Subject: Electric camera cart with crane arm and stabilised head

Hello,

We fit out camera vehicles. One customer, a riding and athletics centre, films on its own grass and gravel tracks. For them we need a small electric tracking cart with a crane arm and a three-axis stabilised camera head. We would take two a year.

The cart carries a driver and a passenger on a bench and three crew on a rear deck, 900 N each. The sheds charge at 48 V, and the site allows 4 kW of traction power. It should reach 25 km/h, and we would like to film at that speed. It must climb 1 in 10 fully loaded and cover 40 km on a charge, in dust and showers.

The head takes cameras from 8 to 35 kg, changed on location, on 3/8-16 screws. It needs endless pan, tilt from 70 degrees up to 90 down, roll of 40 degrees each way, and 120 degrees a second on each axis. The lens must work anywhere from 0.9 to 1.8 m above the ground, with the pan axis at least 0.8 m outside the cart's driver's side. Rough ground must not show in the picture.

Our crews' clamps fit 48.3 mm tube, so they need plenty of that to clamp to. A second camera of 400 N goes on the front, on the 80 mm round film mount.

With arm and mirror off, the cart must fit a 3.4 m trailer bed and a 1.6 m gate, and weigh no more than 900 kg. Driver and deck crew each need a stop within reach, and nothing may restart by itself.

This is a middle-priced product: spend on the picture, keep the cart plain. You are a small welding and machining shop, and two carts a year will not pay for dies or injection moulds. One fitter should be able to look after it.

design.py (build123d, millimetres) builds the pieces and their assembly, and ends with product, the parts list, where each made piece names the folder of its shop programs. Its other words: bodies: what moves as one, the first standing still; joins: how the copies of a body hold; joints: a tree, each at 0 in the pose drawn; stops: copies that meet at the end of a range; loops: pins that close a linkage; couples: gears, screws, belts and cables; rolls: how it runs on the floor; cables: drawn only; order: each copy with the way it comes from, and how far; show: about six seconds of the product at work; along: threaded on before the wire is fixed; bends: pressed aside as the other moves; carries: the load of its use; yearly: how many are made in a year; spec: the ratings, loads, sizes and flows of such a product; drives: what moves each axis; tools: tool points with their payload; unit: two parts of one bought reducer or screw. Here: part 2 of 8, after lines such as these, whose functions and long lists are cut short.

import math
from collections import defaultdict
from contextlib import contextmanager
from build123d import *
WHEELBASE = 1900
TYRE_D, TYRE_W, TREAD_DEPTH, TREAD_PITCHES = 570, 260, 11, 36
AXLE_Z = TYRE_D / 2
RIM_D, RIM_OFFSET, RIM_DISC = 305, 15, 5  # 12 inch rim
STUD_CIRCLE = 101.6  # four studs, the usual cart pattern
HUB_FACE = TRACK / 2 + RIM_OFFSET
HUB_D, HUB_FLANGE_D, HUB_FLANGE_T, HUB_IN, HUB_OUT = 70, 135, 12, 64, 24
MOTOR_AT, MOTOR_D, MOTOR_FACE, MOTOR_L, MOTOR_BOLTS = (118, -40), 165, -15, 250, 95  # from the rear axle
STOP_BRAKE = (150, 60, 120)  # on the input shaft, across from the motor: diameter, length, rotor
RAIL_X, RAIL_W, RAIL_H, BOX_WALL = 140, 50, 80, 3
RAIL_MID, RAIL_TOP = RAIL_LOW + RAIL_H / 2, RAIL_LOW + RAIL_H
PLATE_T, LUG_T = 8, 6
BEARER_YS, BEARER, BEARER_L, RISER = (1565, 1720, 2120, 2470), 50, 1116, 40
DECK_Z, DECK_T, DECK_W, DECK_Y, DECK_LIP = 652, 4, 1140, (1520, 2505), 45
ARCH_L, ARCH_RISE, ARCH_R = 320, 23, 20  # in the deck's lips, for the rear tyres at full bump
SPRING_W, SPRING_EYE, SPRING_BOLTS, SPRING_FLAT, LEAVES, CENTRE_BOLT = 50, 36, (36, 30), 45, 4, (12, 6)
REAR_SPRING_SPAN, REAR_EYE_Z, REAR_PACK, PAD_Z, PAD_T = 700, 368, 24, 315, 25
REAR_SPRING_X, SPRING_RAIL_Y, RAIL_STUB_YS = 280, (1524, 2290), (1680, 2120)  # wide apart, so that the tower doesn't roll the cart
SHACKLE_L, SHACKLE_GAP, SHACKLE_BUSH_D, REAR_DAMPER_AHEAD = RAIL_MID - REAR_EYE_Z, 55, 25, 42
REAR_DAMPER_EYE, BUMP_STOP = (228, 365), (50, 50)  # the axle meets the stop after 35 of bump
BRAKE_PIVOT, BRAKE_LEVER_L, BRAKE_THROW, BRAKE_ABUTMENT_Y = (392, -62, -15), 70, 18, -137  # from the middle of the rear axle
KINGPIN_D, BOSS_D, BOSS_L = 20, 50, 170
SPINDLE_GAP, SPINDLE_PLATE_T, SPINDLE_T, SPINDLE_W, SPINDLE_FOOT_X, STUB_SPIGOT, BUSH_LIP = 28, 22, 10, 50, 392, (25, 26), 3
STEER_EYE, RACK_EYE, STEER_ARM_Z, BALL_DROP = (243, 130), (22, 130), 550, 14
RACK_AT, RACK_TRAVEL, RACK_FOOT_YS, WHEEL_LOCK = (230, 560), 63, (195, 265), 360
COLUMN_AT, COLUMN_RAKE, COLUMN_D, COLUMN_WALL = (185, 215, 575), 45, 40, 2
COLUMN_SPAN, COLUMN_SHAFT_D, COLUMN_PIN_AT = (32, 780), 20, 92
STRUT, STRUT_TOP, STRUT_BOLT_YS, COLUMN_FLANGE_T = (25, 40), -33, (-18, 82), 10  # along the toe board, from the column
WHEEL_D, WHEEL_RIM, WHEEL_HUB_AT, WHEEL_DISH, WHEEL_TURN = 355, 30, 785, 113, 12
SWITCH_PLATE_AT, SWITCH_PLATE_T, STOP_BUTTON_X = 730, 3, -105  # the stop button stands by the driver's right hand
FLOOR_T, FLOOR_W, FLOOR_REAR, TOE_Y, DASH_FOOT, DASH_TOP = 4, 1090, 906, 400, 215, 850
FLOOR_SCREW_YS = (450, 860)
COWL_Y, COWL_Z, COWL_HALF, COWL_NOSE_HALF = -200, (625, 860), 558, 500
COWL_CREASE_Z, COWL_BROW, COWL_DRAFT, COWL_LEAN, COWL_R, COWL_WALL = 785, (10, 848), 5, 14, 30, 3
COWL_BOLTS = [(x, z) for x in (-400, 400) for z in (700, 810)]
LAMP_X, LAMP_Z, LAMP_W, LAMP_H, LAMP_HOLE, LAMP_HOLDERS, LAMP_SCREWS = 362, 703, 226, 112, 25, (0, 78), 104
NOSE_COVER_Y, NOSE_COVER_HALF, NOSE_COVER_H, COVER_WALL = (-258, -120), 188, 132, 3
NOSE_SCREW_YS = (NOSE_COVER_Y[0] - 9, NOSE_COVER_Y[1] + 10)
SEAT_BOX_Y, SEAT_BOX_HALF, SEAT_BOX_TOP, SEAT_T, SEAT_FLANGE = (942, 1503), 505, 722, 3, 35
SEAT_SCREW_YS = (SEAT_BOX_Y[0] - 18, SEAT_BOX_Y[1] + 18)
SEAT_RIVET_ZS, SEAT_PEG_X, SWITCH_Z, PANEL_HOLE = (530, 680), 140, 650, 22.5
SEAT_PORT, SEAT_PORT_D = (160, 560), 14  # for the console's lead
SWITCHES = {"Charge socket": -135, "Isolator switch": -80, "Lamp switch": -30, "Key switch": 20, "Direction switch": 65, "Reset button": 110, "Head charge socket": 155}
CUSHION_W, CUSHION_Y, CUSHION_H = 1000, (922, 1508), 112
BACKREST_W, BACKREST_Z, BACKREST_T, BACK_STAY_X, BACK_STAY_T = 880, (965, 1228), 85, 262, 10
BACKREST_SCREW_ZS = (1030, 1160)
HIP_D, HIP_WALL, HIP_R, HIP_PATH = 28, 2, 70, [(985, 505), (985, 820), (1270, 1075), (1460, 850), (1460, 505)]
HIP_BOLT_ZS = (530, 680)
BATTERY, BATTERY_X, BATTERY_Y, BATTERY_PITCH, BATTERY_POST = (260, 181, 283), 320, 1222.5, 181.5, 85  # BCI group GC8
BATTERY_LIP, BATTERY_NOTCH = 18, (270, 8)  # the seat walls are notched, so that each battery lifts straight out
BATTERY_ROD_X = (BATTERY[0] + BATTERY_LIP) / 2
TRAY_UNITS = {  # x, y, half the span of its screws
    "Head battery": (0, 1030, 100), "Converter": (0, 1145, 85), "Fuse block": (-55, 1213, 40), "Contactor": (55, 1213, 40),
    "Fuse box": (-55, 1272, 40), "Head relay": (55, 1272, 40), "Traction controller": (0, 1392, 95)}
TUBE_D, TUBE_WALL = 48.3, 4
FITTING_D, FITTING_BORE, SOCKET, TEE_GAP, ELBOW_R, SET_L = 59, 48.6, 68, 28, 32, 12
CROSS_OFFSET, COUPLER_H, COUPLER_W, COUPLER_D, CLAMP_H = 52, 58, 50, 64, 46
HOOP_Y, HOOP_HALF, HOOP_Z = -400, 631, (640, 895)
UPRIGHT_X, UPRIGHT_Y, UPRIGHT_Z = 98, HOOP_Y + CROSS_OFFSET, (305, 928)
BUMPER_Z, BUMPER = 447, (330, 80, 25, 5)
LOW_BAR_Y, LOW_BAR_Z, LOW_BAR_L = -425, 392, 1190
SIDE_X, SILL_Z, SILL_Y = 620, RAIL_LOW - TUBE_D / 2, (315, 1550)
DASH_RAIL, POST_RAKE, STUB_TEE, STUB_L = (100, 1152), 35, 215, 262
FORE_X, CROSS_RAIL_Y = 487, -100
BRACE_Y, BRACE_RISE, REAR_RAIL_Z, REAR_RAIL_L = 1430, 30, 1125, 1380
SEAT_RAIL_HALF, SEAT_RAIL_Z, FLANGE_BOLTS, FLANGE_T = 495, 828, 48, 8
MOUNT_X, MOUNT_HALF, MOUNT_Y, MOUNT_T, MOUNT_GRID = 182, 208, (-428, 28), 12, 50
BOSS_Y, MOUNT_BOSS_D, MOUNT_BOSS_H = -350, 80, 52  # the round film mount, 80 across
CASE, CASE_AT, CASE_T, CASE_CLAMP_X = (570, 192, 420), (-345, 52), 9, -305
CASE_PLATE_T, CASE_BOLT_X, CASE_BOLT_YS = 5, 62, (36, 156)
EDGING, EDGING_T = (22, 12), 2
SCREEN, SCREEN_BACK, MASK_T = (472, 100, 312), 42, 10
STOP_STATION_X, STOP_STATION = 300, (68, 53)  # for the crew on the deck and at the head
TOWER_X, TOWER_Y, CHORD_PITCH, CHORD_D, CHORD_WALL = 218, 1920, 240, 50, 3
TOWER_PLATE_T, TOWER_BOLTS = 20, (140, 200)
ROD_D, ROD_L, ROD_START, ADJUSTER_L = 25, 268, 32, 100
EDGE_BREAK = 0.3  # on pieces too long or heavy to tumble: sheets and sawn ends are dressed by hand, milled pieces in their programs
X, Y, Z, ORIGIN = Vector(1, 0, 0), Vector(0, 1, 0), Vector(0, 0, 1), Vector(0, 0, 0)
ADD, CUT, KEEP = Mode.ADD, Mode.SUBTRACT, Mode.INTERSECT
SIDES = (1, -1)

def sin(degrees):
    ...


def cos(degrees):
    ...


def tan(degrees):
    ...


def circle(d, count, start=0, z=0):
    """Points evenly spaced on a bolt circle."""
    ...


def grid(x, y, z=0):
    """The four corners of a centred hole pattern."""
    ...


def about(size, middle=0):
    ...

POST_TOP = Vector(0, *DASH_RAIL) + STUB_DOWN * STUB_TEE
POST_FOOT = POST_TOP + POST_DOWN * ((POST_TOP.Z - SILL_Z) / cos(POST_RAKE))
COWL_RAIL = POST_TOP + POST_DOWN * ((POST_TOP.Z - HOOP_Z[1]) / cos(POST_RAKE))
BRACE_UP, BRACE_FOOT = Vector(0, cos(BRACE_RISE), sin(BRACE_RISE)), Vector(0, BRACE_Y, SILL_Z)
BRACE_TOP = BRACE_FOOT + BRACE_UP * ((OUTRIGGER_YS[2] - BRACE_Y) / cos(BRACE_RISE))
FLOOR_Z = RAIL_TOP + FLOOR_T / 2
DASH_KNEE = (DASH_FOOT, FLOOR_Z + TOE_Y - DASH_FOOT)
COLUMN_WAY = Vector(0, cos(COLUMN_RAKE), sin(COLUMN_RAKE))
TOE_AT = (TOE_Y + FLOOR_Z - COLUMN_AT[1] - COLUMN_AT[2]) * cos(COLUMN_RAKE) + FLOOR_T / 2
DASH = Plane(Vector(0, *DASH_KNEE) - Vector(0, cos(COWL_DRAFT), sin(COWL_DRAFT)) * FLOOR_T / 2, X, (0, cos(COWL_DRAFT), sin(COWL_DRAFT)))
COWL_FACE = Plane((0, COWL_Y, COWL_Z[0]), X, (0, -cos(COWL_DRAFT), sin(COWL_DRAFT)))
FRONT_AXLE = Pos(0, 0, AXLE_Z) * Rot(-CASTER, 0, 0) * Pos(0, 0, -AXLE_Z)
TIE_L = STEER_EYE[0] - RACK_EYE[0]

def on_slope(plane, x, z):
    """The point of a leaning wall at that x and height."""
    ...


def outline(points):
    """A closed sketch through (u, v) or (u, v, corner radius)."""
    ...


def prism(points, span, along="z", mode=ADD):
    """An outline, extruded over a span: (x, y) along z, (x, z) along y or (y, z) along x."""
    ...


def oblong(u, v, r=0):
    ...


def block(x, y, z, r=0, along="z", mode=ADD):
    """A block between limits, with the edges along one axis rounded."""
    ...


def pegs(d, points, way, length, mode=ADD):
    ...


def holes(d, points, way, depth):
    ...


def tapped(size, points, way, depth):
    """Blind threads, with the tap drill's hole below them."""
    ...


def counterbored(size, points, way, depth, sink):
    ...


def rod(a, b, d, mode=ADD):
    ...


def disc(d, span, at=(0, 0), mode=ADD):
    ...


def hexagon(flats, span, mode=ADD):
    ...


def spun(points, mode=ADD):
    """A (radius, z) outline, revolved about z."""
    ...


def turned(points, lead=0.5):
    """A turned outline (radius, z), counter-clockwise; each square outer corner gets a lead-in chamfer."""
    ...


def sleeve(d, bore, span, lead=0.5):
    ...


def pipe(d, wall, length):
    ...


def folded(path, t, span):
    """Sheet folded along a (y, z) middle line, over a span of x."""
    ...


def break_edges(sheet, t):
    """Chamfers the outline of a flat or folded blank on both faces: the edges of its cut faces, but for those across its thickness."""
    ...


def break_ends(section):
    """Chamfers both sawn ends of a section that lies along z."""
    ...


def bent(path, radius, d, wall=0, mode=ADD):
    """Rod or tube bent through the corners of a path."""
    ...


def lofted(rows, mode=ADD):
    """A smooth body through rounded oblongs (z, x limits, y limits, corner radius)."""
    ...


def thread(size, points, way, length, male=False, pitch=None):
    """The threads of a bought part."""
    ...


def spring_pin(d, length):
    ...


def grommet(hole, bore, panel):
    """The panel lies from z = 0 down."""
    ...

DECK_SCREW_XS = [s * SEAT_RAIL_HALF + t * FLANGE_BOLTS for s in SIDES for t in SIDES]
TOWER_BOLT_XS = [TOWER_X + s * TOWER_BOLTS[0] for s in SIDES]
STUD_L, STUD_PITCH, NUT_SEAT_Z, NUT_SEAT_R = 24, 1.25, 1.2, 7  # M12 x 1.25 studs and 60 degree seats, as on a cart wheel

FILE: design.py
def make_tyre():
    r, w, seat, base = TYRE_D / 2, TYRE_W / 2, RIM_D / 2, TYRE_D / 2 - TREAD_DEPTH
    wall = [(seat, 95), (seat + 15, 95), (seat + 30, w - 8, 30), (base - 45, w, 60), (base - 10, w - 16, 22)]
    inside = [(base - 22, w - 28, 16), (base - 48, w - 11), (seat + 36, w - 19), (seat + 14, 80), (seat, 80)]
    mirrored = lambda points: [(p[0], -p[1], *p[2:]) for p in points]
    step = math.pi * TYRE_D / TREAD_PITCHES
    with BuildPart(mode=Mode.PRIVATE) as lugs:  # one pitch of the chevron tread
        for k, z in enumerate((-60, -20, 20, 60)):
            lean, stagger = (-1) ** k * 0.27 * step, (k % 2) * 120 / TREAD_PITCHES
            lug = outline([(-lean - 14, z - 18), (-lean + 14, z - 18), (lean + 14, z + 18), (lean - 14, z + 18)])
            extrude(Rot(0, 0, stagger) * (Plane.YZ.offset(base - 9) * lug), TREAD_DEPTH + (7.7 if abs(z) < 60 else 5.7), dir=(cos(stagger), sin(stagger), 0))
        for s in SIDES:
            prism([(base - 12, s * 85), (r - 5, s * 85), (r - 12, s * (w - 16)), (base - 14, s * (w - 3)), (base - 34, s * (w - 1)), (base - 34, s * (w - 12)), (base - 18, s * (w - 23))], about(32, s * step / 4), "y")
    with BuildPart() as tyre:
        spun([*mirrored(wall), (base + 3, 0, 600), *wall[::-1], *inside[::-1], *mirrored(inside)])
        with PolarLocations(0, TREAD_PITCHES):
            add(lugs.part)
    return tyre.part


TRANSAXLE = "cart transaxle, two-stage helical gearbox 12.3 to 1 with differential and drum brakes, and a spring-applied brake 40 N m, 48 V, with hand release on its input shaft"
PAD_BOLTS = [(s * REAR_SPRING_X + x, y, PAD_Z - AXLE_Z) for s in SIDES for x, y, _ in grid(*SPRING_BOLTS)]
MOTOR_EARS = [(MOTOR_FACE, MOTOR_AT[0] + MOTOR_BOLTS * cos(a), MOTOR_AT[1] + MOTOR_BOLTS * sin(a)) for a in (95, -15, -125)]
DAMPER_LUGS = [(s * REAR_DAMPER_EYE[0], -BOSS_D / 2 - LUG_T - REAR_DAMPER_AHEAD, REAR_DAMPER_EYE[1] - AXLE_Z) for s in SIDES]


def make_transaxle():
    (my, mz), (x, y, z), eye = MOTOR_AT, BRAKE_PIVOT, BRAKE_PIVOT[0] - BRAKE_LEVER_L
    with BuildPart() as case:
        rod((-400, 0, 0), (400, 0, 0), 60)
        rod((-85, 0, 0), (MOTOR_FACE - 10, 0, 0), 224)
        rod((-85, my, mz), (MOTOR_FACE - 10, my, mz), 110)
        rod((MOTOR_FACE - 15, my, mz), (MOTOR_FACE, my, mz), 2 * MOTOR_BOLTS + 20)
        rod((-85 - STOP_BRAKE[1], my, mz), (-80, my, mz), STOP_BRAKE[0])  # the brake that either stop sets
        for s in SIDES:
            rod((s * 400, 0, 0), (s * (HUB_FACE - 61), 0, 0), 178)  # brake back plate
            block(about(96, s * REAR_SPRING_X), about(90), (PAD_Z - AXLE_Z - PAD_T, PAD_Z - AXLE_Z), 6)
            bracket = [(x + 12, y + 10), (eye - 8, BRAKE_ABUTMENT_Y + 8), (eye - 8, BRAKE_ABUTMENT_Y), (eye + 8, BRAKE_ABUTMENT_Y), (x + 12, y - 16)]
            prism([(s * u, v) for u, v in bracket][::s], (z - 13, z - 3))  # carries the brake lever and the cable's sheath
            disc(8, (z - 3, z + 3), (s * x, y))
            block(about(16, s * eye), (BRAKE_ABUTMENT_Y, BRAKE_ABUTMENT_Y + 8), (z - 3, z + 8))
            holes(6.5, [(s * eye, BRAKE_ABUTMENT_Y, z + 1)], Y, 8)
            block(about(40, s * REAR_DAMPER_EYE[0]), (DAMPER_LUGS[0][1], -10), (-16, 4))
            block(about(40, s * REAR_DAMPER_EYE[0]), (DAMPER_LUGS[0][1], DAMPER_LUGS[0][1] + 16), (0, DAMPER_LUGS[0][2] + 20), 12, "y")
        rod((-70, 0, 0), (-32, 0, 0), 212, CUT)
        rod((-70, my, mz), (-32, my, mz), 48, CUT)
        rod((-HUB_FACE, 0, 0), (HUB_FACE, 0, 0), 30.1, CUT)
        rod((-120, my, mz), (MOTOR_FACE, my, mz), 20.1, CUT)
        rod((-112, my, mz), (-98, my, mz), STOP_BRAKE[2] + 2, CUT)
        holes(10, PAD_BOLTS, -Z, PAD_T)
        holes(CENTRE_BOLT[0] + 0.5, [(s * REAR_SPRING_X, 0, PAD_Z - AXLE_Z) for s in SIDES], -Z, CENTRE_BOLT[1] + 1)
        holes(8, MOTOR_EARS, -X, 15)
        holes(12, DAMPER_LUGS, Y, 16)
    return case.part


def make_brake_lever():  # spreads the shoes inside the drum
    with BuildPart() as lever:
        block((-7, BRAKE_LEVER_L + 7), about(14), about(6), 6.5)
        disc(8.1, about(6), mode=CUT)
        disc(6, about(6), (BRAKE_LEVER_L, 0), CUT)
    return lever.part


def half_shaft(inner, gear_d, gear_t):
    with BuildPart() as shaft:
        spun([(0, -inner), (gear_d / 2, -inner), (gear_d / 2, gear_t - inner), (15, gear_t - inner), (15, -14), (76, -14), (76, -60), (85, -60), (85, 0, 6), (HUB_D / 2, 0), (HUB_D / 2, 14), (0, 14)])
        pegs(12, circle(STUD_CIRCLE, 4, 45), Z, STUD_L)
    return shaft.part


def make_left_half_shaft():
    return half_shaft(HUB_FACE + 60, 208, 27.8)


def make_right_half_shaft():
    return half_shaft(HUB_FACE - 60.3, 70, 9.5)


def make_input_shaft():
    with BuildPart() as shaft:
        disc(20, (-119.8, MOTOR_FACE))
        disc(STOP_BRAKE[2], (-111.8, -98.2))  # the stop brake's rotor
        disc(40, (-60, -32.2))
        hexagon(16, (MOTOR_FACE, MOTOR_FACE + 28))  # the spline
    return shaft.part


TRACTION_MOTOR = "cart traction motor, separately excited, 48 V 4 kW, 3400 rpm, with speed pickup"
MOTOR_POSTS = [(x, MOTOR_D / 2 - 3, 0) for x in (110, 140, 170, 200)]


def make_traction_motor():
    ears = [(MOTOR_FACE, y - MOTOR_AT[0], z - MOTOR_AT[1]) for _, y, z in MOTOR_EARS]
    with BuildPart() as motor:
        rod((MOTOR_FACE, 0, 0), (MOTOR_FACE + MOTOR_L - 12, 0, 0), MOTOR_D)
        rod((MOTOR_FACE, 0, 0), (MOTOR_FACE + MOTOR_L, 0, 0), 70)
        pegs(30, ears, X, 12)
        pegs(12, MOTOR_POSTS, Y, 18)
        rod((MOTOR_FACE + 20, 0, 0), (MOTOR_FACE + MOTOR_L - 40, 0, 0), 102, CUT)
        rod((MOTOR_FACE, 0, 0), (MOTOR_FACE + MOTOR_L - 16, 0, 0), 30.1, CUT)
        holes(9, ears, X, 12)
    return motor.part


def make_traction_armature():
    with BuildPart() as armature:
        disc(30, (MOTOR_FACE + 1, MOTOR_FACE + MOTOR_L - 16.2))
        disc(100, (MOTOR_FACE + 20.2, MOTOR_FACE + MOTOR_L - 41))
        hexagon(16.04, (MOTOR_FACE, MOTOR_FACE + 32), CUT)
    return armature.part


STEERING_GEAR = "rack and pinion steering gear, centre take-off, 126 travel in 2 turns"
RACK_BAR = (-100, 190)
PINION = Plane(COLUMN_AT, X, COLUMN_WAY)


def make_rack_housing():
    y, z = RACK_AT
    ends = RACK_BAR[0] - RACK_TRAVEL, RACK_BAR[1] + RACK_TRAVEL
    with BuildPart() as housing:
        rod((ends[0] - 5, y, z), (ends[1] + 5, y, z), 38)
        rod(PINION.from_local_coords((0, 0, -22)), PINION.from_local_coords((0, 0, 55)), COLUMN_D - 2 * COLUMN_WALL - 0.2)
        for s in SIDES:
            block(about(40, s * RAIL_X), (RACK_FOOT_YS[0] - 12, RACK_FOOT_YS[1] + 12), (RAIL_TOP, RAIL_TOP + 8), 6)
            block(about(30, s * RAIL_X), about(24, y), (RAIL_TOP, z))
        rod((ends[0], y, z), (ends[1], y, z), 22.1, CUT)
        block(about(2 * RACK_TRAVEL + 50), (y - 30, y), (z - 8, z + 8), mode=CUT)  # slot of the take-off
        rod(PINION.from_local_coords((0, 0, -16)), PINION.from_local_coords((0, 0, 16)), 21, CUT)
        rod(PINION.origin, PINION.from_local_coords((0, 0, 55)), 14.1, CUT)
        holes(6.6, [(s * RAIL_X, v, RAIL_TOP) for s in SIDES for v in RACK_FOOT_YS], Z, 8)
    return housing.part


def make_rack_bar():
    y, z = RACK_AT
    with BuildPart(mode=Mode.PRIVATE) as take_off:
        block(about(2 * RACK_EYE[0] + 36), (RACK_EYE[1] - 18, RACK_EYE[1] + 42), (STEER_ARM_Z, STEER_ARM_Z + SPINDLE_T), 12)
        holes(12.2, [(s * RACK_EYE[0], RACK_EYE[1], STEER_ARM_Z) for s in SIDES], Z, SPINDLE_T)
    with BuildPart() as bar:
        rod((RACK_BAR[0], y, z), (RACK_BAR[1], y, z), 22)
        prism([(y, z + 7.9), (y - 30, z + 7.9), (y - 52, z - 18), (y - 34, z - 24), (y - 22, z - 7.9), (y, z - 7.9)], about(44), "x")
        add(FRONT_AXLE * take_off.part)
    return bar.part


def make_pinion():
    with BuildPart() as pinion:
        disc(20, (-15.8, 15.8))
        disc(14, (0, 56))
        disc(13.85, (0, COLUMN_PIN_AT + 12))
        holes(5, [(-7, 0, COLUMN_PIN_AT)], X, 14)
    return pinion.part


TIE_ROD_L = TIE_L - 2 * ROD_START


def make_tie_rod():
    with BuildPart() as tie:
        sleeve(20, 0, (0, TIE_ROD_L), 1)
        tapped(12, [ORIGIN], Z, 28)
        tapped(12, [(0, 0, TIE_ROD_L)], -Z, 28)
    return tie.part


BUSH_SCREW = Vector(0, COLUMN_D / 2, -12)  # draws the bush against the tube and keeps it there


def make_column_tube():
    with BuildPart() as tube:
        pipe(COLUMN_D, COLUMN_WALL, COLUMN_SPAN[1] - COLUMN_SPAN[0])
        holes(3.2, [BUSH_SCREW + Z * (COLUMN_SPAN[1] - COLUMN_SPAN[0])], -Y, 4)
    return tube.part


STRUT_X = RAIL_X - COLUMN_AT[0]
COLUMN_BOLTS = [(STRUT_X, y) for y in STRUT_BOLT_YS]
STRUT_MID = TOE_AT - FLOOR_T - STRUT[0] / 2
STRUT_L = (COLUMN_AT[2] - RAIL_TOP) / cos(COLUMN_RAKE) + STRUT_MID * tan(COLUMN_RAKE) - STRUT_TOP


def make_column_strut():  # rises from the left rail under the toe board, and takes the driver's pull on the wheel
    half = STRUT[0] / 2
    with BuildPart() as strut:
        prism([(-half, 0), (half, 0), (half, STRUT_L + half * tan(COLUMN_RAKE)), (-half, STRUT_L - half * tan(COLUMN_RAKE))], about(STRUT[1]), "y")
        holes(10, [(half, 0, y - STRUT_TOP) for y in STRUT_BOLT_YS], -X, STRUT[0])
    return strut.part


def make_column_flange():
    with BuildPart() as flange:
        block((STRUT_X - STRUT[1] / 2, COLUMN_D / 2 + 12), (STRUT_BOLT_YS[0] - 16, STRUT_BOLT_YS[1] + 16), (0, COLUMN_FLANGE_T), 14)
        holes(COLUMN_D + 0.4, [ORIGIN], Z, COLUMN_FLANGE_T)
        holes(11, COLUMN_BOLTS, Z, COLUMN_FLANGE_T)
    return flange.part


def make_switch_plate():
    with BuildPart() as plate:
        block((STOP_BUTTON_X - 30, COLUMN_D / 2 + 10), about(COLUMN_D + 20), (0, SWITCH_PLATE_T), 28)
        holes(COLUMN_D + 0.4, [ORIGIN], Z, SWITCH_PLATE_T)
        holes(PANEL_HOLE, [X * STOP_BUTTON_X], Z, SWITCH_PLATE_T)
    return plate.part


def make_column_bush():
    seat, bore = COLUMN_D / 2 - COLUMN_WALL - 0.12, COLUMN_SHAFT_D / 2 + 0.05
    with BuildPart() as bush:
        turned([(bore, -25), (seat, -25), (seat, 0), (COLUMN_D / 2, 0), (COLUMN_D / 2, 4), (bore, 4)])
        holes(2.2, [BUSH_SCREW], -Y, 12)
    return bush.part


SHAFT_SPAN, WHEEL_PIN_AT = (COLUMN_PIN_AT - 16, WHEEL_HUB_AT + 45), WHEEL_HUB_AT + 12


def make_column_shaft():
    with BuildPart() as shaft:
        disc(COLUMN_SHAFT_D, SHAFT_SPAN)
        holes(14, [(0, 0, SHAFT_SPAN[0])], Z, 32)
        holes(5, [(-10, 0, COLUMN_PIN_AT), (-10, 0, WHEEL_PIN_AT)], X, 20)
    return shaft.part


def make_pinion_pin():
    return spring_pin(5, 20)


def make_wheel_pin():
    return spring_pin(5, 50)


def make_steering_wheel():
    r = (WHEEL_D - WHEEL_RIM) / 2
    with BuildPart() as wheel:
        spun([(0, 0), (25, 0), (25, 24), (52, 44, 30), (78, 88, 14), (70, 108, 10), (0, 112)])
        for turn in (0, 180, 105):
            way = Rot(0, 0, turn + WHEEL_TURN)
            loft([way * (Plane.YZ.offset(x) * Pos(0, z) * outline(oblong(about(w), about(h), h / 2 - 1))) for x, z, w, h in ((40, 80, 96, 40), (105, 96, 54, 26), (r, WHEEL_DISH, 34, 20))])
        with Locations((0, 0, WHEEL_DISH)):
            Torus(r, WHEEL_RIM / 2, rotation=(0, 0, 55))
        holes(COLUMN_SHAFT_D + 0.04, [ORIGIN], Z, SHAFT_SPAN[1] - WHEEL_HUB_AT)
        holes(5, [(-25, 0, WHEEL_PIN_AT - WHEEL_HUB_AT)], X, 50)
    return wheel.part


# ---------------------------------------------------------------- body

FLOOR_PATH = [(DASH_FOOT - (DASH_TOP - DASH_KNEE[1]) * tan(COWL_DRAFT), DASH_TOP), DASH_KNEE, (TOE_Y, FLOOR_Z), (FLOOR_REAR, FLOOR_Z)]
BRAKE_AT, ACCELERATOR_AT = (300, 470), (90, 470)  # the brake lies to the driver's left of the column, the accelerator to his right
BRAKE_ARM, BRAKE_TRAVEL, BRAKE_SCREW_X, BRAKE_CABLE_X, ACCELERATOR_SCREW_Y = 45, 28, 40, 18, 36  # 22 of cable, 4.2 to 1
PEDAL_SCREWS = [(BRAKE_AT[0] + s * BRAKE_SCREW_X, BRAKE_AT[1]) for s in SIDES] + [(ACCELERATOR_AT[0], ACCELERATOR_AT[1] + s * ACCELERATOR_SCREW_Y) for s in SIDES]
FLOOR_GROMMET, GROMMET_HOLE = (30, 560), 40


def make_panel_grommet():
    return grommet(GROMMET_HOLE, 32, FLOOR_T)


def make_floor():  # with toe board and dash
    toe = lambda x, y: PINION.from_local_coords((x, y, TOE_AT))
    with BuildPart() as floor:
        folded(FLOOR_PATH, FLOOR_T, about(FLOOR_W))
        break_edges(floor, FLOOR_T)
        holes(6.6, [(s * RAIL_X, y, RAIL_TOP) for s in SIDES for y in FLOOR_SCREW_YS], Z, FLOOR_T)
        holes(6.6, [(*p, RAIL_TOP) for p in PEDAL_SCREWS], Z, FLOOR_T)
        holes(GROMMET_HOLE, [(*FLOOR_GROMMET, RAIL_TOP)], Z, FLOOR_T)
        holes(10, [(BRAKE_AT[0] + s * BRAKE_CABLE_X, BRAKE_AT[1] + BRAKE_ARM, RAIL_TOP) for s in SIDES], Z, FLOOR_T)
        holes(COLUMN_D + 2, [toe(0, 0)], -COLUMN_WAY, FLOOR_T)
        holes(11, [toe(*p) for p in COLUMN_BOLTS], -COLUMN_WAY, FLOOR_T)
        holes(6.6, [on_slope(DASH, *p) for p in COWL_BOLTS], DASH.z_dir, FLOOR_T)
    return floor.part


def cowl_body(inset, drop=0):
    """The cowl's facets with rounded creases, moved in by inset and run on below the rim by drop."""
    crease = on_slope(COWL_FACE, 0, COWL_CREASE_Z)
    brow, ridge = Vector(0, *COWL_BROW), on_slope(DASH, 0, COWL_Z[1])
    facets = [(COWL_FACE.origin, COWL_FACE.z_dir), (crease, X.cross(brow - crease)), (brow, X.cross(ridge - brow)), (DASH.origin, DASH.z_dir)]
    for s in SIDES:
        facets += [((s * COWL_HALF, 0, COWL_Z[0]), (s * cos(COWL_LEAN), 0, sin(COWL_LEAN))), ((s * (COWL_NOSE_HALF + 8), COWL_Y, COWL_Z[0]), (s * 0.9, -0.38, 0.2))]
    with BuildPart(mode=Mode.PRIVATE) as body:
        block(about(1400), (-400, 400), (COWL_Z[0] - 60, 1000))
        for point, normal in facets:
            out = Vector(normal).normalized()
            split(bisect_by=Plane(Vector(point) - out * inset, z_dir=out), keep=Keep.BOTTOM)
        fillet(body.edges() - body.faces().sort_by(Axis.Z)[0].edges(), COWL_R - inset)
        split(bisect_by=Plane.XY.offset(COWL_Z[0] - drop), keep=Keep.TOP)
    return body.part


LAMPS = [Plane(on_slope(COWL_FACE, s * LAMP_X, LAMP_Z), X * s, COWL_FACE.z_dir) for s in SIDES]


def make_cowl():
    with BuildPart() as cowl:
        add(cowl_body(0))
        add(cowl_body(COWL_WALL, 1), mode=CUT)
        for lamp in LAMPS:
            holes(LAMP_HOLE, [lamp.from_local_coords((x, 0, 0)) for x in LAMP_HOLDERS], -lamp.z_dir, COWL_WALL)
            holes(4.5, [lamp.from_local_coords((s * LAMP_SCREWS, 0, 0)) for s in SIDES], -lamp.z_dir, COWL_WALL)
        holes(6.6, [on_slope(DASH, *p) for p in COWL_BOLTS], -DASH.z_dir, COWL_WALL)
    return cowl.part


HEADLAMP = "flat LED headlamp 12 V 20 W with amber marker 12 V 2 W"
LENS_X, AMBER_X = (-92, 56), (63, 97)


def make_lamp_housing():
    with BuildPart() as housing:
        block(about(LAMP_W), about(LAMP_H), (0, 9), 14)
        fillet(housing.faces().sort_by(Axis.Z)[-1].edges(), 3)
        pegs(LAMP_HOLE - 1, [(x, 0) for x in LAMP_HOLDERS], -Z, 55)  # lamp holders
        block(LENS_X, about(90), (3, 9), 9, mode=CUT)
        block(AMBER_X, about(84), (3, 9), 3, mode=CUT)
        counterbored(4, [(s * LAMP_SCREWS, 0, 9) for s in SIDES], -Z, 9, 5)
    return housing.part


def make_headlamp_lens():
    with BuildPart() as lens:
        block(LENS_X, about(90), (3, 13), 9)
        fillet(lens.faces().sort_by(Axis.Z)[-1].edges(), 3)
        with Locations((sum(LENS_X) / 2, 0, 13.8)), GridLocations(10, 1, 13, 1):  # flutes
            Cylinder(1.6, 76, rotation=(90, 0, 0), mode=CUT)
    return lens.part


def make_amber_lens():
    with BuildPart() as lens:
        block(AMBER_X, about(84), (3, 13), 3)
        block(about(12, sum(AMBER_X) / 2), about(24), (11, 13), mode=CUT)
    return lens.part


def make_nose_cover():
    front, rear = NOSE_COVER_Y
    rows = lambda w: [(z - w * (z > 0), about(2 * (NOSE_COVER_HALF - side - w)), (front + back + w, rear - w), r - w)
                      for z, side, back, r in ((0, 8, 0, 40), (45, 0, 0, 46), (90, 4, 5, 46), (NOSE_COVER_H, 24, 26, 36))]
    with BuildPart() as cover:
        lofted(rows(0))
        for s in SIDES:
            block(about(40, s * RAIL_X), (NOSE_SCREW_YS[0] - 9, NOSE_SCREW_YS[1] + 9), (0, 4), 6)
        lofted(rows(COVER_WALL), CUT)
        holes(6.6, [(s * RAIL_X, y) for s in SIDES for y in NOSE_SCREW_YS], Z, 4)
    return cover.part


HIP_BOLTS = [(HIP_PATH[k][0], z) for k in (0, -1) for z in HIP_BOLT_ZS]
SEAT_H = SEAT_BOX_TOP - RAIL_TOP
SEAT_WALL_PATH = [(-SEAT_FLANGE, SEAT_T / 2), (SEAT_T / 2, SEAT_T / 2), (SEAT_T / 2, SEAT_H - SEAT_T / 2), (SEAT_FLANGE, SEAT_H - SEAT_T / 2)]
SEAT_DEPTH, SEAT_RIVET_X, SEAT_SIDE_Z = SEAT_BOX_Y[1] - SEAT_BOX_Y[0], SEAT_BOX_HALF - 22, (RAIL_TOP + 14, SEAT_BOX_TOP - 8)
SEAT_SIDE_PATH = [(y, z) for y, z in ((-SEAT_T / 2, -42), (-SEAT_T / 2, SEAT_T / 2), (SEAT_DEPTH + SEAT_T / 2, SEAT_T / 2), (SEAT_DEPTH + SEAT_T / 2, -42))]


def make_seat_wall():
    with BuildPart() as wall:
        folded(SEAT_WALL_PATH, SEAT_T, about(2 * SEAT_BOX_HALF - 10))
        for s in SIDES:
            block(about(BATTERY_NOTCH[0], s * BATTERY_X), (0, SEAT_FLANGE), (SEAT_H - BATTERY_NOTCH[1], SEAT_H), mode=CUT)
        break_edges(wall, SEAT_T)
        holes(6.6, [(s * RAIL_X, SEAT_SCREW_YS[0] - SEAT_BOX_Y[0]) for s in SIDES], Z, SEAT_T)
        holes(4.3, [(s * SEAT_RIVET_X, 0, z - RAIL_TOP) for s in SIDES for z in SEAT_RIVET_ZS], Y, SEAT_T)
        holes(PANEL_HOLE, [(x, 0, SWITCH_Z - RAIL_TOP) for x in SWITCHES.values()], Y, SEAT_T)  # switches in front, cable ways behind
        holes(SEAT_PORT_D, [(SEAT_PORT[0], 0, SEAT_PORT[1] - RAIL_TOP)], Y, SEAT_T)
        holes(11, [(s * SEAT_PEG_X, 21, SEAT_H) for s in SIDES], -Z, SEAT_T)
    return wall.part


def make_seat_grommet():
    return grommet(SEAT_PORT_D, 8, SEAT_T)


def make_seat_side():  # x runs up, z outward
    with BuildPart() as side:
        folded(SEAT_SIDE_PATH, SEAT_T, about(SEAT_SIDE_Z[1] - SEAT_SIDE_Z[0]))
        break_edges(side, SEAT_T)
        middle = sum(SEAT_SIDE_Z) / 2
        holes(4.3, [(z - middle, -SEAT_T, SEAT_RIVET_X - SEAT_BOX_HALF) for z in SEAT_RIVET_ZS], Y, SEAT_DEPTH + 2 * SEAT_T)
        holes(6.6, [(z - middle, y - SEAT_BOX_Y[0]) for y, z in HIP_BOLTS], Z, SEAT_T)
    return side.part


DECK_PATH = [(s * (DECK_W - DECK_T) / 2, z) for s, z in ((-1, -DECK_LIP), (-1, -DECK_T / 2), (1, -DECK_T / 2), (1, -DECK_LIP))]
DECK_PORT, BACK_STAY_Y, STAY_TONGUE = (TOWER_X, TOWER_Y), BEARER_YS[0] + COUPLER_H + BACK_STAY_T / 2, 16


def make_deck():  # x runs to the rear, y to the driver's right
    with BuildPart() as deck:
        folded(DECK_PATH, DECK_T, DECK_Y)
        block(about(ARCH_L, WHEELBASE), about(DECK_W), about(2 * ARCH_RISE, -DECK_LIP), ARCH_R, "y", CUT)
        break_edges(deck, DECK_T)
        holes(6.6, [(y, x) for y in BEARER_YS for x in DECK_SCREW_XS], -Z, DECK_T)
        holes(19.2, [(BACK_STAY_Y, s * BACK_STAY_X) for s in SIDES], -Z, DECK_T)
        holes(13, [(TOWER_Y + s * TOWER_BOLTS[1], -x) for s in SIDES for x in TOWER_BOLT_XS], -Z, DECK_T)
        holes(GROMMET_HOLE, [(DECK_PORT[1], -DECK_PORT[0])], -Z, DECK_T)
    return deck.part


def upholstery(w, depth, high, r):
    """A padded slab on z = 0, with round corners and a rolled edge."""
    with BuildPart(mode=Mode.PRIVATE) as pad:
        block(about(w), about(depth), (0, high), r + 18)
        fillet(pad.faces().sort_by(Axis.Z)[-1].edges(), r)
        fillet(pad.faces().sort_by(Axis.Z)[0].edges(), 14)
    return pad.part


def make_cushion():
    middle = sum(CUSHION_Y) / 2
    with BuildPart() as cushion:
        add(upholstery(CUSHION_W, CUSHION_Y[1] - CUSHION_Y[0], CUSHION_H, 52))
        pegs(10, [(s * SEAT_PEG_X, y - middle) for s in SIDES for y in (SEAT_BOX_Y[0] + 21, SEAT_BOX_Y[1] - 21)], -Z, 14)
    return cushion.part


BACKREST_NUTS = [(s * BACK_STAY_X, z - sum(BACKREST_Z) / 2, 0) for s in SIDES for z in BACKREST_SCREW_ZS]


def make_backrest():
    with BuildPart() as backrest:
        add(upholstery(BACKREST_W, BACKREST_Z[1] - BACKREST_Z[0], BACKREST_T, 38))
        holes(8, BACKREST_NUTS, Z, 16)
    return backrest.part


def make_back_stay():  # its tongue stands in the deck, so that it can't turn with its coupler
    deck = DECK_Z - SEAT_RAIL_Z
    side = [(STAY_TONGUE / 2, deck - 12), (STAY_TONGUE / 2, deck + 10), (25, -28), (25, BACKREST_SCREW_ZS[1] - SEAT_RAIL_Z + 25, 10)]
    with BuildPart() as stay:
        prism(side + [(-p[0], *p[1:]) for p in side[::-1]], (0, BACK_STAY_T))
        break_edges(stay, BACK_STAY_T)
        holes(11, [ORIGIN], Z, BACK_STAY_T)
        holes(10, [(0, z - SEAT_RAIL_Z) for z in BACKREST_SCREW_ZS], Z, BACK_STAY_T)
    return stay.part


def make_hip_rail():
    with BuildPart() as rail:
        bent([(0, *p) for p in HIP_PATH], HIP_R, HIP_D, HIP_WALL)
        holes(6.6, [(-HIP_D / 2, *p) for p in HIP_BOLTS], X, HIP_D)
    return rail.part


def make_hip_rail_core():  # closes the leg and keeps its bolts from crushing it
    r, foot = HIP_D / 2 - HIP_WALL - 0.2, HIP_PATH[0][1]
    with BuildPart() as core:
        turned([(0, -3), (HIP_D / 2, -3), (HIP_D / 2, 0), (r, 0), (r, HIP_BOLT_ZS[1] - foot + 15), (0, HIP_BOLT_ZS[1] - foot + 15)], 0.8)
        holes(6.6, [(-HIP_D / 2, 0, z - foot) for z in HIP_BOLT_ZS], X, HIP_D)
    return core.part


PEDAL_PIN, PEDAL_TRAVEL = 24, 18
PEDAL_UNIT = "sprung cart accelerator pedal with switch and 0-5 kohm sender"
BRAKE_UNIT = "sprung cart brake pedal with equaliser, cable adjusters, switch and parking latch"

EQUALISER = (BRAKE_ARM * cos(BRAKE_TRAVEL / 2), PEDAL_PIN - BRAKE_ARM * sin(BRAKE_TRAVEL / 2))


def make_pedal_base():
    with BuildPart() as base:
        block(about(60), about(96), (0, 4), 8)
        block(about(56), about(44), (0, 40), 10, "x")
        block(about(20.2), about(44), (8, 40), mode=CUT)
        rod((-28, 0, PEDAL_PIN), (28, 0, PEDAL_PIN), 10.1, CUT)
        holes(6.6, [(0, s * ACCELERATOR_SCREW_Y) for s in SIDES], Z, 4)
    return base.part


def make_pedal():
    with BuildPart() as pedal:
        prism([(12, 10, 6), (14, 40), (-8, 130), (-22, 126), (-12, 10, 6)], about(20), "x")
        prism([(8, 84), (-16, 176), (-26, 173), (-2, 81)], about(70), "x")
        rod((-28, 0, PEDAL_PIN), (28, 0, PEDAL_PIN), 10)
    return pedal.part


def make_brake_pedal_base():
    with BuildPart() as base:
        block(about(2 * BRAKE_SCREW_X + 20), (-30, BRAKE_ARM + 19), (0, 4), 8)
        block(about(56), about(44), (0, 40), 10, "x")
        block(about(20.2), about(44), (4, 40), mode=CUT)
        rod((-28, 0, PEDAL_PIN), (28, 0, PEDAL_PIN), 10.1, CUT)
        holes(6.6, [(s * BRAKE_SCREW_X, 0) for s in SIDES], Z, 4)
        holes(6.5, [(s * BRAKE_CABLE_X, BRAKE_ARM) for s in SIDES], Z, 4)  # the sheaths end here
    return base.part


def make_brake_pedal():  # its heel lifts the equaliser, which pulls both cables
    y, z = EQUALISER
    with BuildPart() as pedal:
        prism([(-13, 11, 6), (y + 6, z - 6, 4), (y + 6, z + 5, 4), (14, 42, 12), (18, 220), (2, 220)], about(20), "x")
        block(about(90), (17, 28), (186, 242), 4, "x")
        rod((-28, 0, PEDAL_PIN), (28, 0, PEDAL_PIN), 10)
        rod((-BRAKE_CABLE_X - 6, y, z), (BRAKE_CABLE_X + 6, y, z), 9)
    return pedal.part


# ---------------------------------------------------------------- supply and switches


def make_battery():
    w, depth, high = BATTERY
    with BuildPart() as battery:
        block(about(w), about(depth), (0, high), 8)
        pegs(18, [(s * BATTERY_POST, 0, high) for s in SIDES], Z, 18)
        pegs(26, [(s * 45, t * 45, high) for s in SIDES for t in SIDES], Z, 10)
    return battery.part


def make_battery_frame():
    w, length = BATTERY[0], 2 * BATTERY_PITCH + BATTERY[1]
    with BuildPart() as frame:
        block(about(w + 2 * BATTERY_LIP), about(length + BATTERY_LIP), (0, LUG_T), 10)
        block(about(w + 1), about(length + 1), (0, LUG_T), 6, mode=CUT)
        break_edges(frame, LUG_T)
        holes(7, grid(BATTERY_ROD_X, BATTERY_PITCH / 2), Z, LUG_T)
    return frame.part


def make_battery_strap():  # lies on the edges of two batteries
    with BuildPart() as strap:
        block(about(BATTERY[0] + 2 * BATTERY_LIP), about(36), (0, LUG_T), 6)
        holes(7, [(s * BATTERY_ROD_X, 0) for s in SIDES], Z, LUG_T)
    return strap.part


TRAY_STUDS = {  # depth, height, terminals
    "Head battery": (150, 170, [(-50, 0), (50, 0)]),
    "Converter": (70, 50, [(-55, 0), (-20, 0), (20, 0), (55, 0)]),
    "Fuse block": (40, 30, [(-18, 0), (18, 0)]),
    "Contactor": (56, 75, [(-18, 10), (18, 10), (-10, -16), (10, -16)]),
    "Fuse box": (50, 40, [(x, y) for y in (-16, 0, 16) for x in (-24, -8, 8, 24)]),
    "Head relay": (40, 40, [(-20, 9), (20, 9), (-8, -10), (8, -10), (-24, -10), (24, -10)]),
    "Traction controller": (180, 75, [(-50, -60), (0, -60), (50, -60), (-50, 60), (-18, 60), (18, 60), (50, 60)]),
}


def tray_unit(name):
    """A cased electrical unit with two feet, and studs or sockets on top."""
    half, (depth, high, posts) = TRAY_UNITS[name][2], TRAY_STUDS[name]
    with BuildPart() as unit:
        block(about(2 * half + 16), about(min(depth, 60)), (0, 4), 5)
        block(about(2 * half - 18), about(depth), (0, high), 6)
        pegs(12, [(*p, high) for p in posts], Z, 12)
        holes(6.6, [(s * half, 0) for s in SIDES], Z, 4)
    return unit.part


def make_head_battery():
    return tray_unit("Head battery")


def make_converter():
    return tray_unit("Converter")


def make_fuse_block():
    return tray_unit("Fuse block")


def make_fuse_box():
    return tray_unit("Fuse box")


def make_head_relay():
    return tray_unit("Head relay")


def make_contactor():
    return tray_unit("Contactor")


def make_traction_controller():
    return tray_unit("Traction controller")


PANEL_DEPTH = 47


def panel_device(head):
    """A 22 mm panel device: its collar seats on z = 0, its contacts lie behind the panel."""
    with BuildPart() as device:
        spun([(0, -PANEL_DEPTH), (10, -PANEL_DEPTH), (10, -14), (11, -14), (11, 0), (14.75, 0), (14.75, 10), *head])
    return device.part


PANEL_THREAD = thread(22, [ORIGIN], -Z, 14, True, 1.5)


def make_stop_button():
    return panel_device([(9, 10), (9, 20), (20, 20), (20, 36, 8), (0, 39)])


def make_key_switch():
    return panel_device([(11, 13), (11, 20), (0, 20)])


def make_direction_switch():
    return panel_device([(12, 12), (8, 28), (0, 28)])


def make_reset_button():
    return panel_device([(11, 10), (11, 13, 1), (0, 13)])


def make_stop_station():
    w, high = STOP_STATION
    with BuildPart() as station:
        block(about(w), about(w), (0, high), 6)
        spun([(0, high), (14.75, high), (14.75, high + 10), (9, high + 10), (9, high + 16), (20, high + 16), (20, high + 30, 8), (0, high + 33)])
        disc(10, (-14, 0))
    return station.part


def make_lamp_switch():
    return panel_device([(12, 12), (10, 26), (0, 26)])


def make_isolator_switch():
    return panel_device([(8, 10), (8, 22), (22, 24), (22, 34), (0, 34)])


def make_charge_socket():
    return panel_device([(11, 10), (11, 2), (0, 2)])


def make_head_charge_socket():
    return panel_device([(9, 10), (9, 2), (0, 2)])


def make_panel_nut():
    with BuildPart() as nut:
        hexagon(26, (0, 3))
        disc(22, (0, 3), mode=CUT)
    return nut.part


# ---------------------------------------------------------------- cage


def socket_gap(angle):
    """From the crossing of the centre lines to the floor of a socket that leaves at this angle."""
    return TEE_GAP if angle == 90 else round(FITTING_BORE / 2 * (1 + cos(angle)) / sin(angle) + 4)


def tee_screws(angle):
    return [(ORIGIN, -Y), (Vector(sin(angle), 0, cos(angle)) * (socket_gap(angle) + 22), -Y)]


SET_SCREWS = {  # for each fitting: a point on the tube's centre line, and the way that its boss looks
    "Elbow": [(X * 50, -Y), (Z * 50, -Y)], "Tee": tee_screws(90), "Post tee": tee_screws(90 - POST_RAKE), "Low brace tee": tee_screws(BRACE_RISE),
    "High brace tee": tee_screws(90 - BRACE_RISE), "Crossover": [(ORIGIN, Z), (Y * CROSS_OFFSET, Y)], "Base flange": [(Z * 42, -Y)]}
SET_TOP = TUBE_D / 2 + SET_L


def set_bosses(name):
    for point, way in SET_SCREWS[name]:
        pegs(22, [point], way, SET_TOP + 0.5)


def set_holes(name):
    for point, way in SET_SCREWS[name]:
        holes(12, [point], way, SET_TOP + 1)


def set_threads(name):
    return [t for point, way in SET_SCREWS[name] for t in thread(12, [point + way * (SET_TOP + 0.5)], -way, SET_L)]


def make_elbow():
    with BuildPart() as elbow:
        bent([X * SOCKET, ORIGIN, Z * SOCKET], ELBOW_R, FITTING_D)
        set_bosses("Elbow")
        for way in (X, Z):
            rod(way * ELBOW_R, way * SOCKET, FITTING_BORE, CUT)
        set_holes("Elbow")
    return elbow.part


def tee(name, angle):
    """A sleeve along z, and a socket that leaves it at this angle."""
    way, gap = Vector(sin(angle), 0, cos(angle)), socket_gap(angle)
    reach = 32 + gap * cos(angle)
    with BuildPart() as fitting:
        disc(FITTING_D, (-32, reach))
        rod(ORIGIN, way * (gap + SOCKET - TEE_GAP), FITTING_D - 1)
        set_bosses(name)
        disc(FITTING_BORE, (-40, reach + 60), mode=CUT)
        rod(way * gap, way * (gap + SOCKET), FITTING_BORE, CUT)
        set_holes(name)
    return fitting.part


def make_tee():
    return tee("Tee", 90)


def make_post_tee():
    return tee("Post tee", 90 - POST_RAKE)


def make_low_brace_tee():
    return tee("Low brace tee", BRACE_RISE)


def make_high_brace_tee():
    return tee("High brace tee", 90 - BRACE_RISE)


def make_crossover():
    with BuildPart() as cross:
        rod(X * -25, X * 25, FITTING_D)
        disc(FITTING_D, about(50), (0, CROSS_OFFSET))
        set_bosses("Crossover")
        rod(X * -40, X * 40, FITTING_BORE, CUT)
        disc(FITTING_BORE, about(80), (0, CROSS_OFFSET), CUT)
        set_holes("Crossover")
    return cross.part


def make_base_flange():
    with BuildPart() as flange:
        block(about(2 * FLANGE_BOLTS + 28), about(66), (0, FLANGE_T), 28)
        disc(FITTING_D, (0, SOCKET))
        set_bosses("Base flange")
        disc(FITTING_BORE, (FLANGE_T, SOCKET), mode=CUT)
        holes(6.6, [(s * FLANGE_BOLTS, 0) for s in SIDES], Z, FLANGE_T)
        set_holes("Base flange")
    return flange.part


COUPLER_BOLT = Vector(14, 43, 0)  # where the bolt's head bears; it runs along -x, across the slit


def collar(base):
    """A slit collar round z with its nut, and a foot that reaches to x = base."""
    with BuildPart(mode=Mode.PRIVATE) as clamp:
        disc(COUPLER_D, about(COUPLER_W))
        block((0, base), about(COUPLER_W), about(COUPLER_W), 4, "x")
        block((-14, COUPLER_BOLT.X), (20, 56), about(COUPLER_W), 3)
        rod((-14, COUPLER_BOLT.Y, 0), (-24, COUPLER_BOLT.Y, 0), 18)
        disc(TUBE_D + 0.04, about(COUPLER_W), mode=CUT)
        block(about(4), (0, 60), about(COUPLER_W), mode=CUT)
        holes(11, [COUPLER_BOLT], -X, 28)
        holes(10, [COUPLER_BOLT], -X, 38)
    return clamp.part


def collar_threads(base):
    return thread(10, [COUPLER_BOLT - X * 28], -X, 10) + thread(10, [X * base], -X, 18)


def coupler(base):
    with BuildPart() as clamp:
        add(collar(base))
        holes(10, [X * base], -X, 18)
    return clamp.part


def make_half_coupler():
    return coupler(COUPLER_H)


def make_rail_clamp():
    return coupler(CLAMP_H)


SECOND_COLLAR = Plane(X * (UPRIGHT_Y - LOW_BAR_Y), -X, Y)


def make_double_coupler():
    with BuildPart() as clamp:
        half = collar(SECOND_COLLAR.origin.X / 2)
        add([half, SECOND_COLLAR * half])
    return clamp.part


def make_tommy_screw():
    with BuildPart() as screw:
        spun([(0, -45), (5, -45), (5, 0), (8, 0), (8, 22), (0, 22)])
        rod((0, 10, 14), (0, -72, 14), 8)
        with Locations((0, -74, 14)):
            Sphere(8)
    return screw.part


def cage_tube(length):
    with BuildPart() as tube:
        pipe(TUBE_D, TUBE_WALL, length)
    return tube.part


def make_tube_plug():
    with BuildPart() as plug:
        r = TUBE_D / 2 - TUBE_WALL + 0.02
        spun([(0, 0), (r - 3, 0), (r - 3, -14), (r - 1, -14), (r, -12), (r, 0), (TUBE_D / 2 - 0.2, 0), (TUBE_D / 2 - 0.2, 3, 2), (0, 3)])
    return plug.part


def make_hoop_rail():
    return cage_tube(2 * (HOOP_HALF - ELBOW_R))


def make_hoop_end():
    return cage_tube(HOOP_Z[1] - HOOP_Z[0] - 2 * ELBOW_R)


def make_upright():
    return cage_tube(UPRIGHT_Z[1] - UPRIGHT_Z[0])


def make_low_bar():
    return cage_tube(LOW_BAR_L)


def make_fore_rail():
    return cage_tube(COWL_RAIL.Y - HOOP_Y - 2 * TEE_GAP)


def make_cross_rail():
    return cage_tube(2 * (FORE_X - TEE_GAP))


def make_cowl_rail():
    return cage_tube(2 * (SIDE_X - TEE_GAP))


def make_dash_rail():
    return cage_tube(2 * (SIDE_X - ELBOW_R))


def make_dash_stub():
    return cage_tube(STUB_L - ELBOW_R)


def make_front_post():
    return cage_tube((POST_TOP - POST_FOOT).length - TEE_GAP - socket_gap(90 - POST_RAKE))


def make_sill():
    return cage_tube(SILL_Y[1] - SILL_Y[0])


def make_side_brace():
    return cage_tube((BRACE_TOP - BRACE_FOOT).length - socket_gap(BRACE_RISE) - socket_gap(90 - BRACE_RISE))


def make_rear_post():
    return cage_tube(REAR_RAIL_Z - TEE_GAP - SILL_Z + 36)


def make_rear_rail():
    return cage_tube(REAR_RAIL_L)


def make_seat_rail():
    return cage_tube(2 * (SEAT_RAIL_HALF - ELBOW_R))


def make_seat_post():
    return cage_tube(SEAT_RAIL_Z - ELBOW_R - DECK_Z - FLANGE_T)


def make_bumper_channel():
    length, w, h, wall = BUMPER
    with BuildPart() as channel:
        block(about(w), (0, h), about(length))
        block(about(w - 2 * wall), (wall, h), about(length), mode=CUT)
        break_ends(channel)
        holes(11, [(0, 0, s * UPRIGHT_X) for s in SIDES], Y, wall)
    return channel.part


MOUNT_SCREWS = [(s * MOUNT_X, y) for s in SIDES for y in (HOOP_Y, CROSS_RAIL_Y)]


def make_mounting_plate():
    field = [(i * MOUNT_GRID, sum(MOUNT_Y) / 2 + j * MOUNT_GRID) for i in range(-3, 4) for j in range(-4, 5)]
    with BuildPart() as plate:
        block(about(2 * MOUNT_HALF), MOUNT_Y, (0, MOUNT_T), 5)
        break_edges(plate, MOUNT_T)
        holes(6, [p for p in field if math.dist(p, (0, BOSS_Y)) > 60], Z, MOUNT_T)
        chamfer(plate.edges(Select.LAST).filter_by(GeomType.CIRCLE), EDGE_BREAK)
        holes(11, MOUNT_SCREWS, Z, MOUNT_T)
        holes(13, [(0, BOSS_Y)], Z, MOUNT_T)
    return plate.part


def make_mounting_boss():
    r, h = MOUNT_BOSS_D / 2, MOUNT_BOSS_H
    with BuildPart() as boss:
        turned([(0, 0), (r + 3, 0), (r + 3, 10), (r, 10), (r, h - 8), (r - 1.5, h - 8), (r - 1.5, h), (r - 8, h), (r - 8, h - 26), (0, h - 26)], 0.8)
        holes(12, [ORIGIN], Z, h)
    return boss.part


# ---------------------------------------------------------------- monitors and mirror
# The case stands on z = 0, open at y = 0 and at the rear, where the operator looks in.

CASE_CLAMP = (CASE_CLAMP_X - CASE_AT[0], DASH_RAIL[0] - CASE_AT[1])
CASE_BOLTS = [(CASE_CLAMP[0] + s * CASE_BOLT_X, y) for s in SIDES for y in CASE_BOLT_YS]
CASE_TAB, RIVET_IN, RIVET_END = about(CASE[1] / 2, CASE[1] / 2), 12, 70
LATCH_AT = [(CASE[1] / 2, CASE[2] / 2 + s * 62) for s in SIDES]
LATCH_RIVETS = [(y, z + s * 24) for y, z in LATCH_AT for s in SIDES]


def panel_rivets(length):
    return [(s * (length / 2 - RIVET_END), y) for s in SIDES for y in (RIVET_IN, CASE[1] - RIVET_IN)]


def case_panel():
    block(about(CASE[0] - 2 * CASE_T), (0, CASE[1]), (0, CASE_T))
    block(about(CASE[0]), CASE_TAB, (0, CASE_T))  # finger joint
    holes(4.2, panel_rivets(CASE[0]), Z, CASE_T)


def make_case_top():
    with BuildPart() as panel:
        case_panel()
    return panel.part


def make_case_floor():
    with BuildPart() as panel:
        case_panel()
        holes(20, [CASE_CLAMP], Z, CASE_T)
        holes(6.6, CASE_BOLTS, Z, CASE_T)
    return panel.part


def make_case_plate():  # spreads the clamp's hold over the plywood
    with BuildPart() as plate:
        block(about(2 * CASE_BOLT_X + 28, CASE_CLAMP[0]), (CASE_BOLT_YS[0] - 14, CASE_BOLT_YS[1] + 14), (-CASE_PLATE_T, 0), 8)
        holes(11, [CASE_CLAMP], -Z, CASE_PLATE_T)
        holes(6.6, CASE_BOLTS, -Z, CASE_PLATE_T)
    return plate.part


def make_case_side():
    with BuildPart() as panel:
        block(about(CASE[2]), (0, CASE[1]), (0, CASE_T))
        for s in SIDES:
            block(about(2 * CASE_T, s * CASE[2] / 2), CASE_TAB, (0, CASE_T), mode=CUT)
        holes(4, panel_rivets(CASE[2]) + [(z - CASE[2] / 2, y) for y, z in LATCH_RIVETS], Z, CASE_T)
    return panel.part


def edging(length):
    """Mitred angle: one leg lies on the panel's face along x, the other covers its edge along y."""
    half = length / 2 + EDGING_T
    with BuildPart() as angle:
        prism([(0, 0), (EDGING[0], 0), (EDGING[0], EDGING_T), (EDGING_T, EDGING_T), (EDGING_T, EDGING[1]), (0, EDGING[1])], about(2 * half))
        prism([(0, -half), (30, 30 - half), (30, half - 30), (0, half)], (0, EDGING[0]), "x", KEEP)
        holes(4.1, [(EDGING_T + RIVET_IN, 0, s * (length / 2 - RIVET_END)) for s in SIDES], Y, EDGING_T)
    return angle.part


def make_long_edging():
    return edging(CASE[0])


def make_short_edging():
    return edging(CASE[2])


def make_case_latch():
    with BuildPart() as latch:
        block(about(70), about(60), (0, 2), 6)
        block(about(26), (-28, -8), (0, 9), 3)
        block(about(54), (-24, -12), (9, 12), 5)
        holes(4, [(s * 24, 0) for s in SIDES], Z, 2)  # the rivets swell to fill them
    return latch.part


FOAM_T, FOAM_LAYERS, FOAM_GRIP = 25, 5, 1


def make_foam_frame():
    with BuildPart() as foam:
        block(about(CASE[0] - 2 * CASE_T), about(CASE[2] - 2 * CASE_T), (0, FOAM_T))
        block(about(SCREEN[0] - FOAM_GRIP), about(SCREEN[2] - FOAM_GRIP), (0, FOAM_T), 6, mode=CUT)
    return foam.part


# On the monitor's back, from its middle: x to the right, y up
MASK_ROUNDS = [(-148, 108, 62), (140, 108, 62), (-80, 6, 38), (-80, -42, 38), (0, 6, 38), (0, -42, 38), (78, 108, 36),
               *[(x, y, 36) for x in (136, 179) for y in (6, 53)]]
MASK_WINDOWS = [((-100, 0), (36, 116)), ((-176, -90), (36, 72)), ((-200, -136), (-142, 22)), ((-120, -68), (-142, -110)), ((-96, -72), (-98, -70)),
                ((-20, 26), (-134, -102)), ((72, 198), (-142, -98)), ((120, 166), (-110, -66))]
BATTERY_PLATE, POWER_PLUG = ((24, 106), (-48, 84)), Vector(150, -82, 0)
VIDEO_SOCKETS = [(-180, 6), (-180, -14), (-158, -14), (-180, -36), (-158, -36)]


def make_monitor():
    with BuildPart() as monitor:
        block(about(SCREEN[0]), about(SCREEN[2]), (-SCREEN[1], 0), 6)
        block(about(SCREEN[0] - 70), about(SCREEN[2] - 80, 12), (-SCREEN[1], 4 - SCREEN[1]), 2, mode=CUT)  # the screen
        pegs(11, VIDEO_SOCKETS, Z, 16)
        block((118, 172), (-132, -106), (0, 9), 9)  # mains inlet
        pegs(22, [POWER_PLUG], Z, 30)  # angled 12 V plug
        pegs(16, [POWER_PLUG + Z * 20], -X, 52)
        block((-184, -150), (-90, -66), (0, 7), 2)
        block(*BATTERY_PLATE, (0, 30), 5)
        prism([(44, 4), (86, 4), (80, 50), (50, 50)], (24, 30), mode=CUT)
    return monitor.part
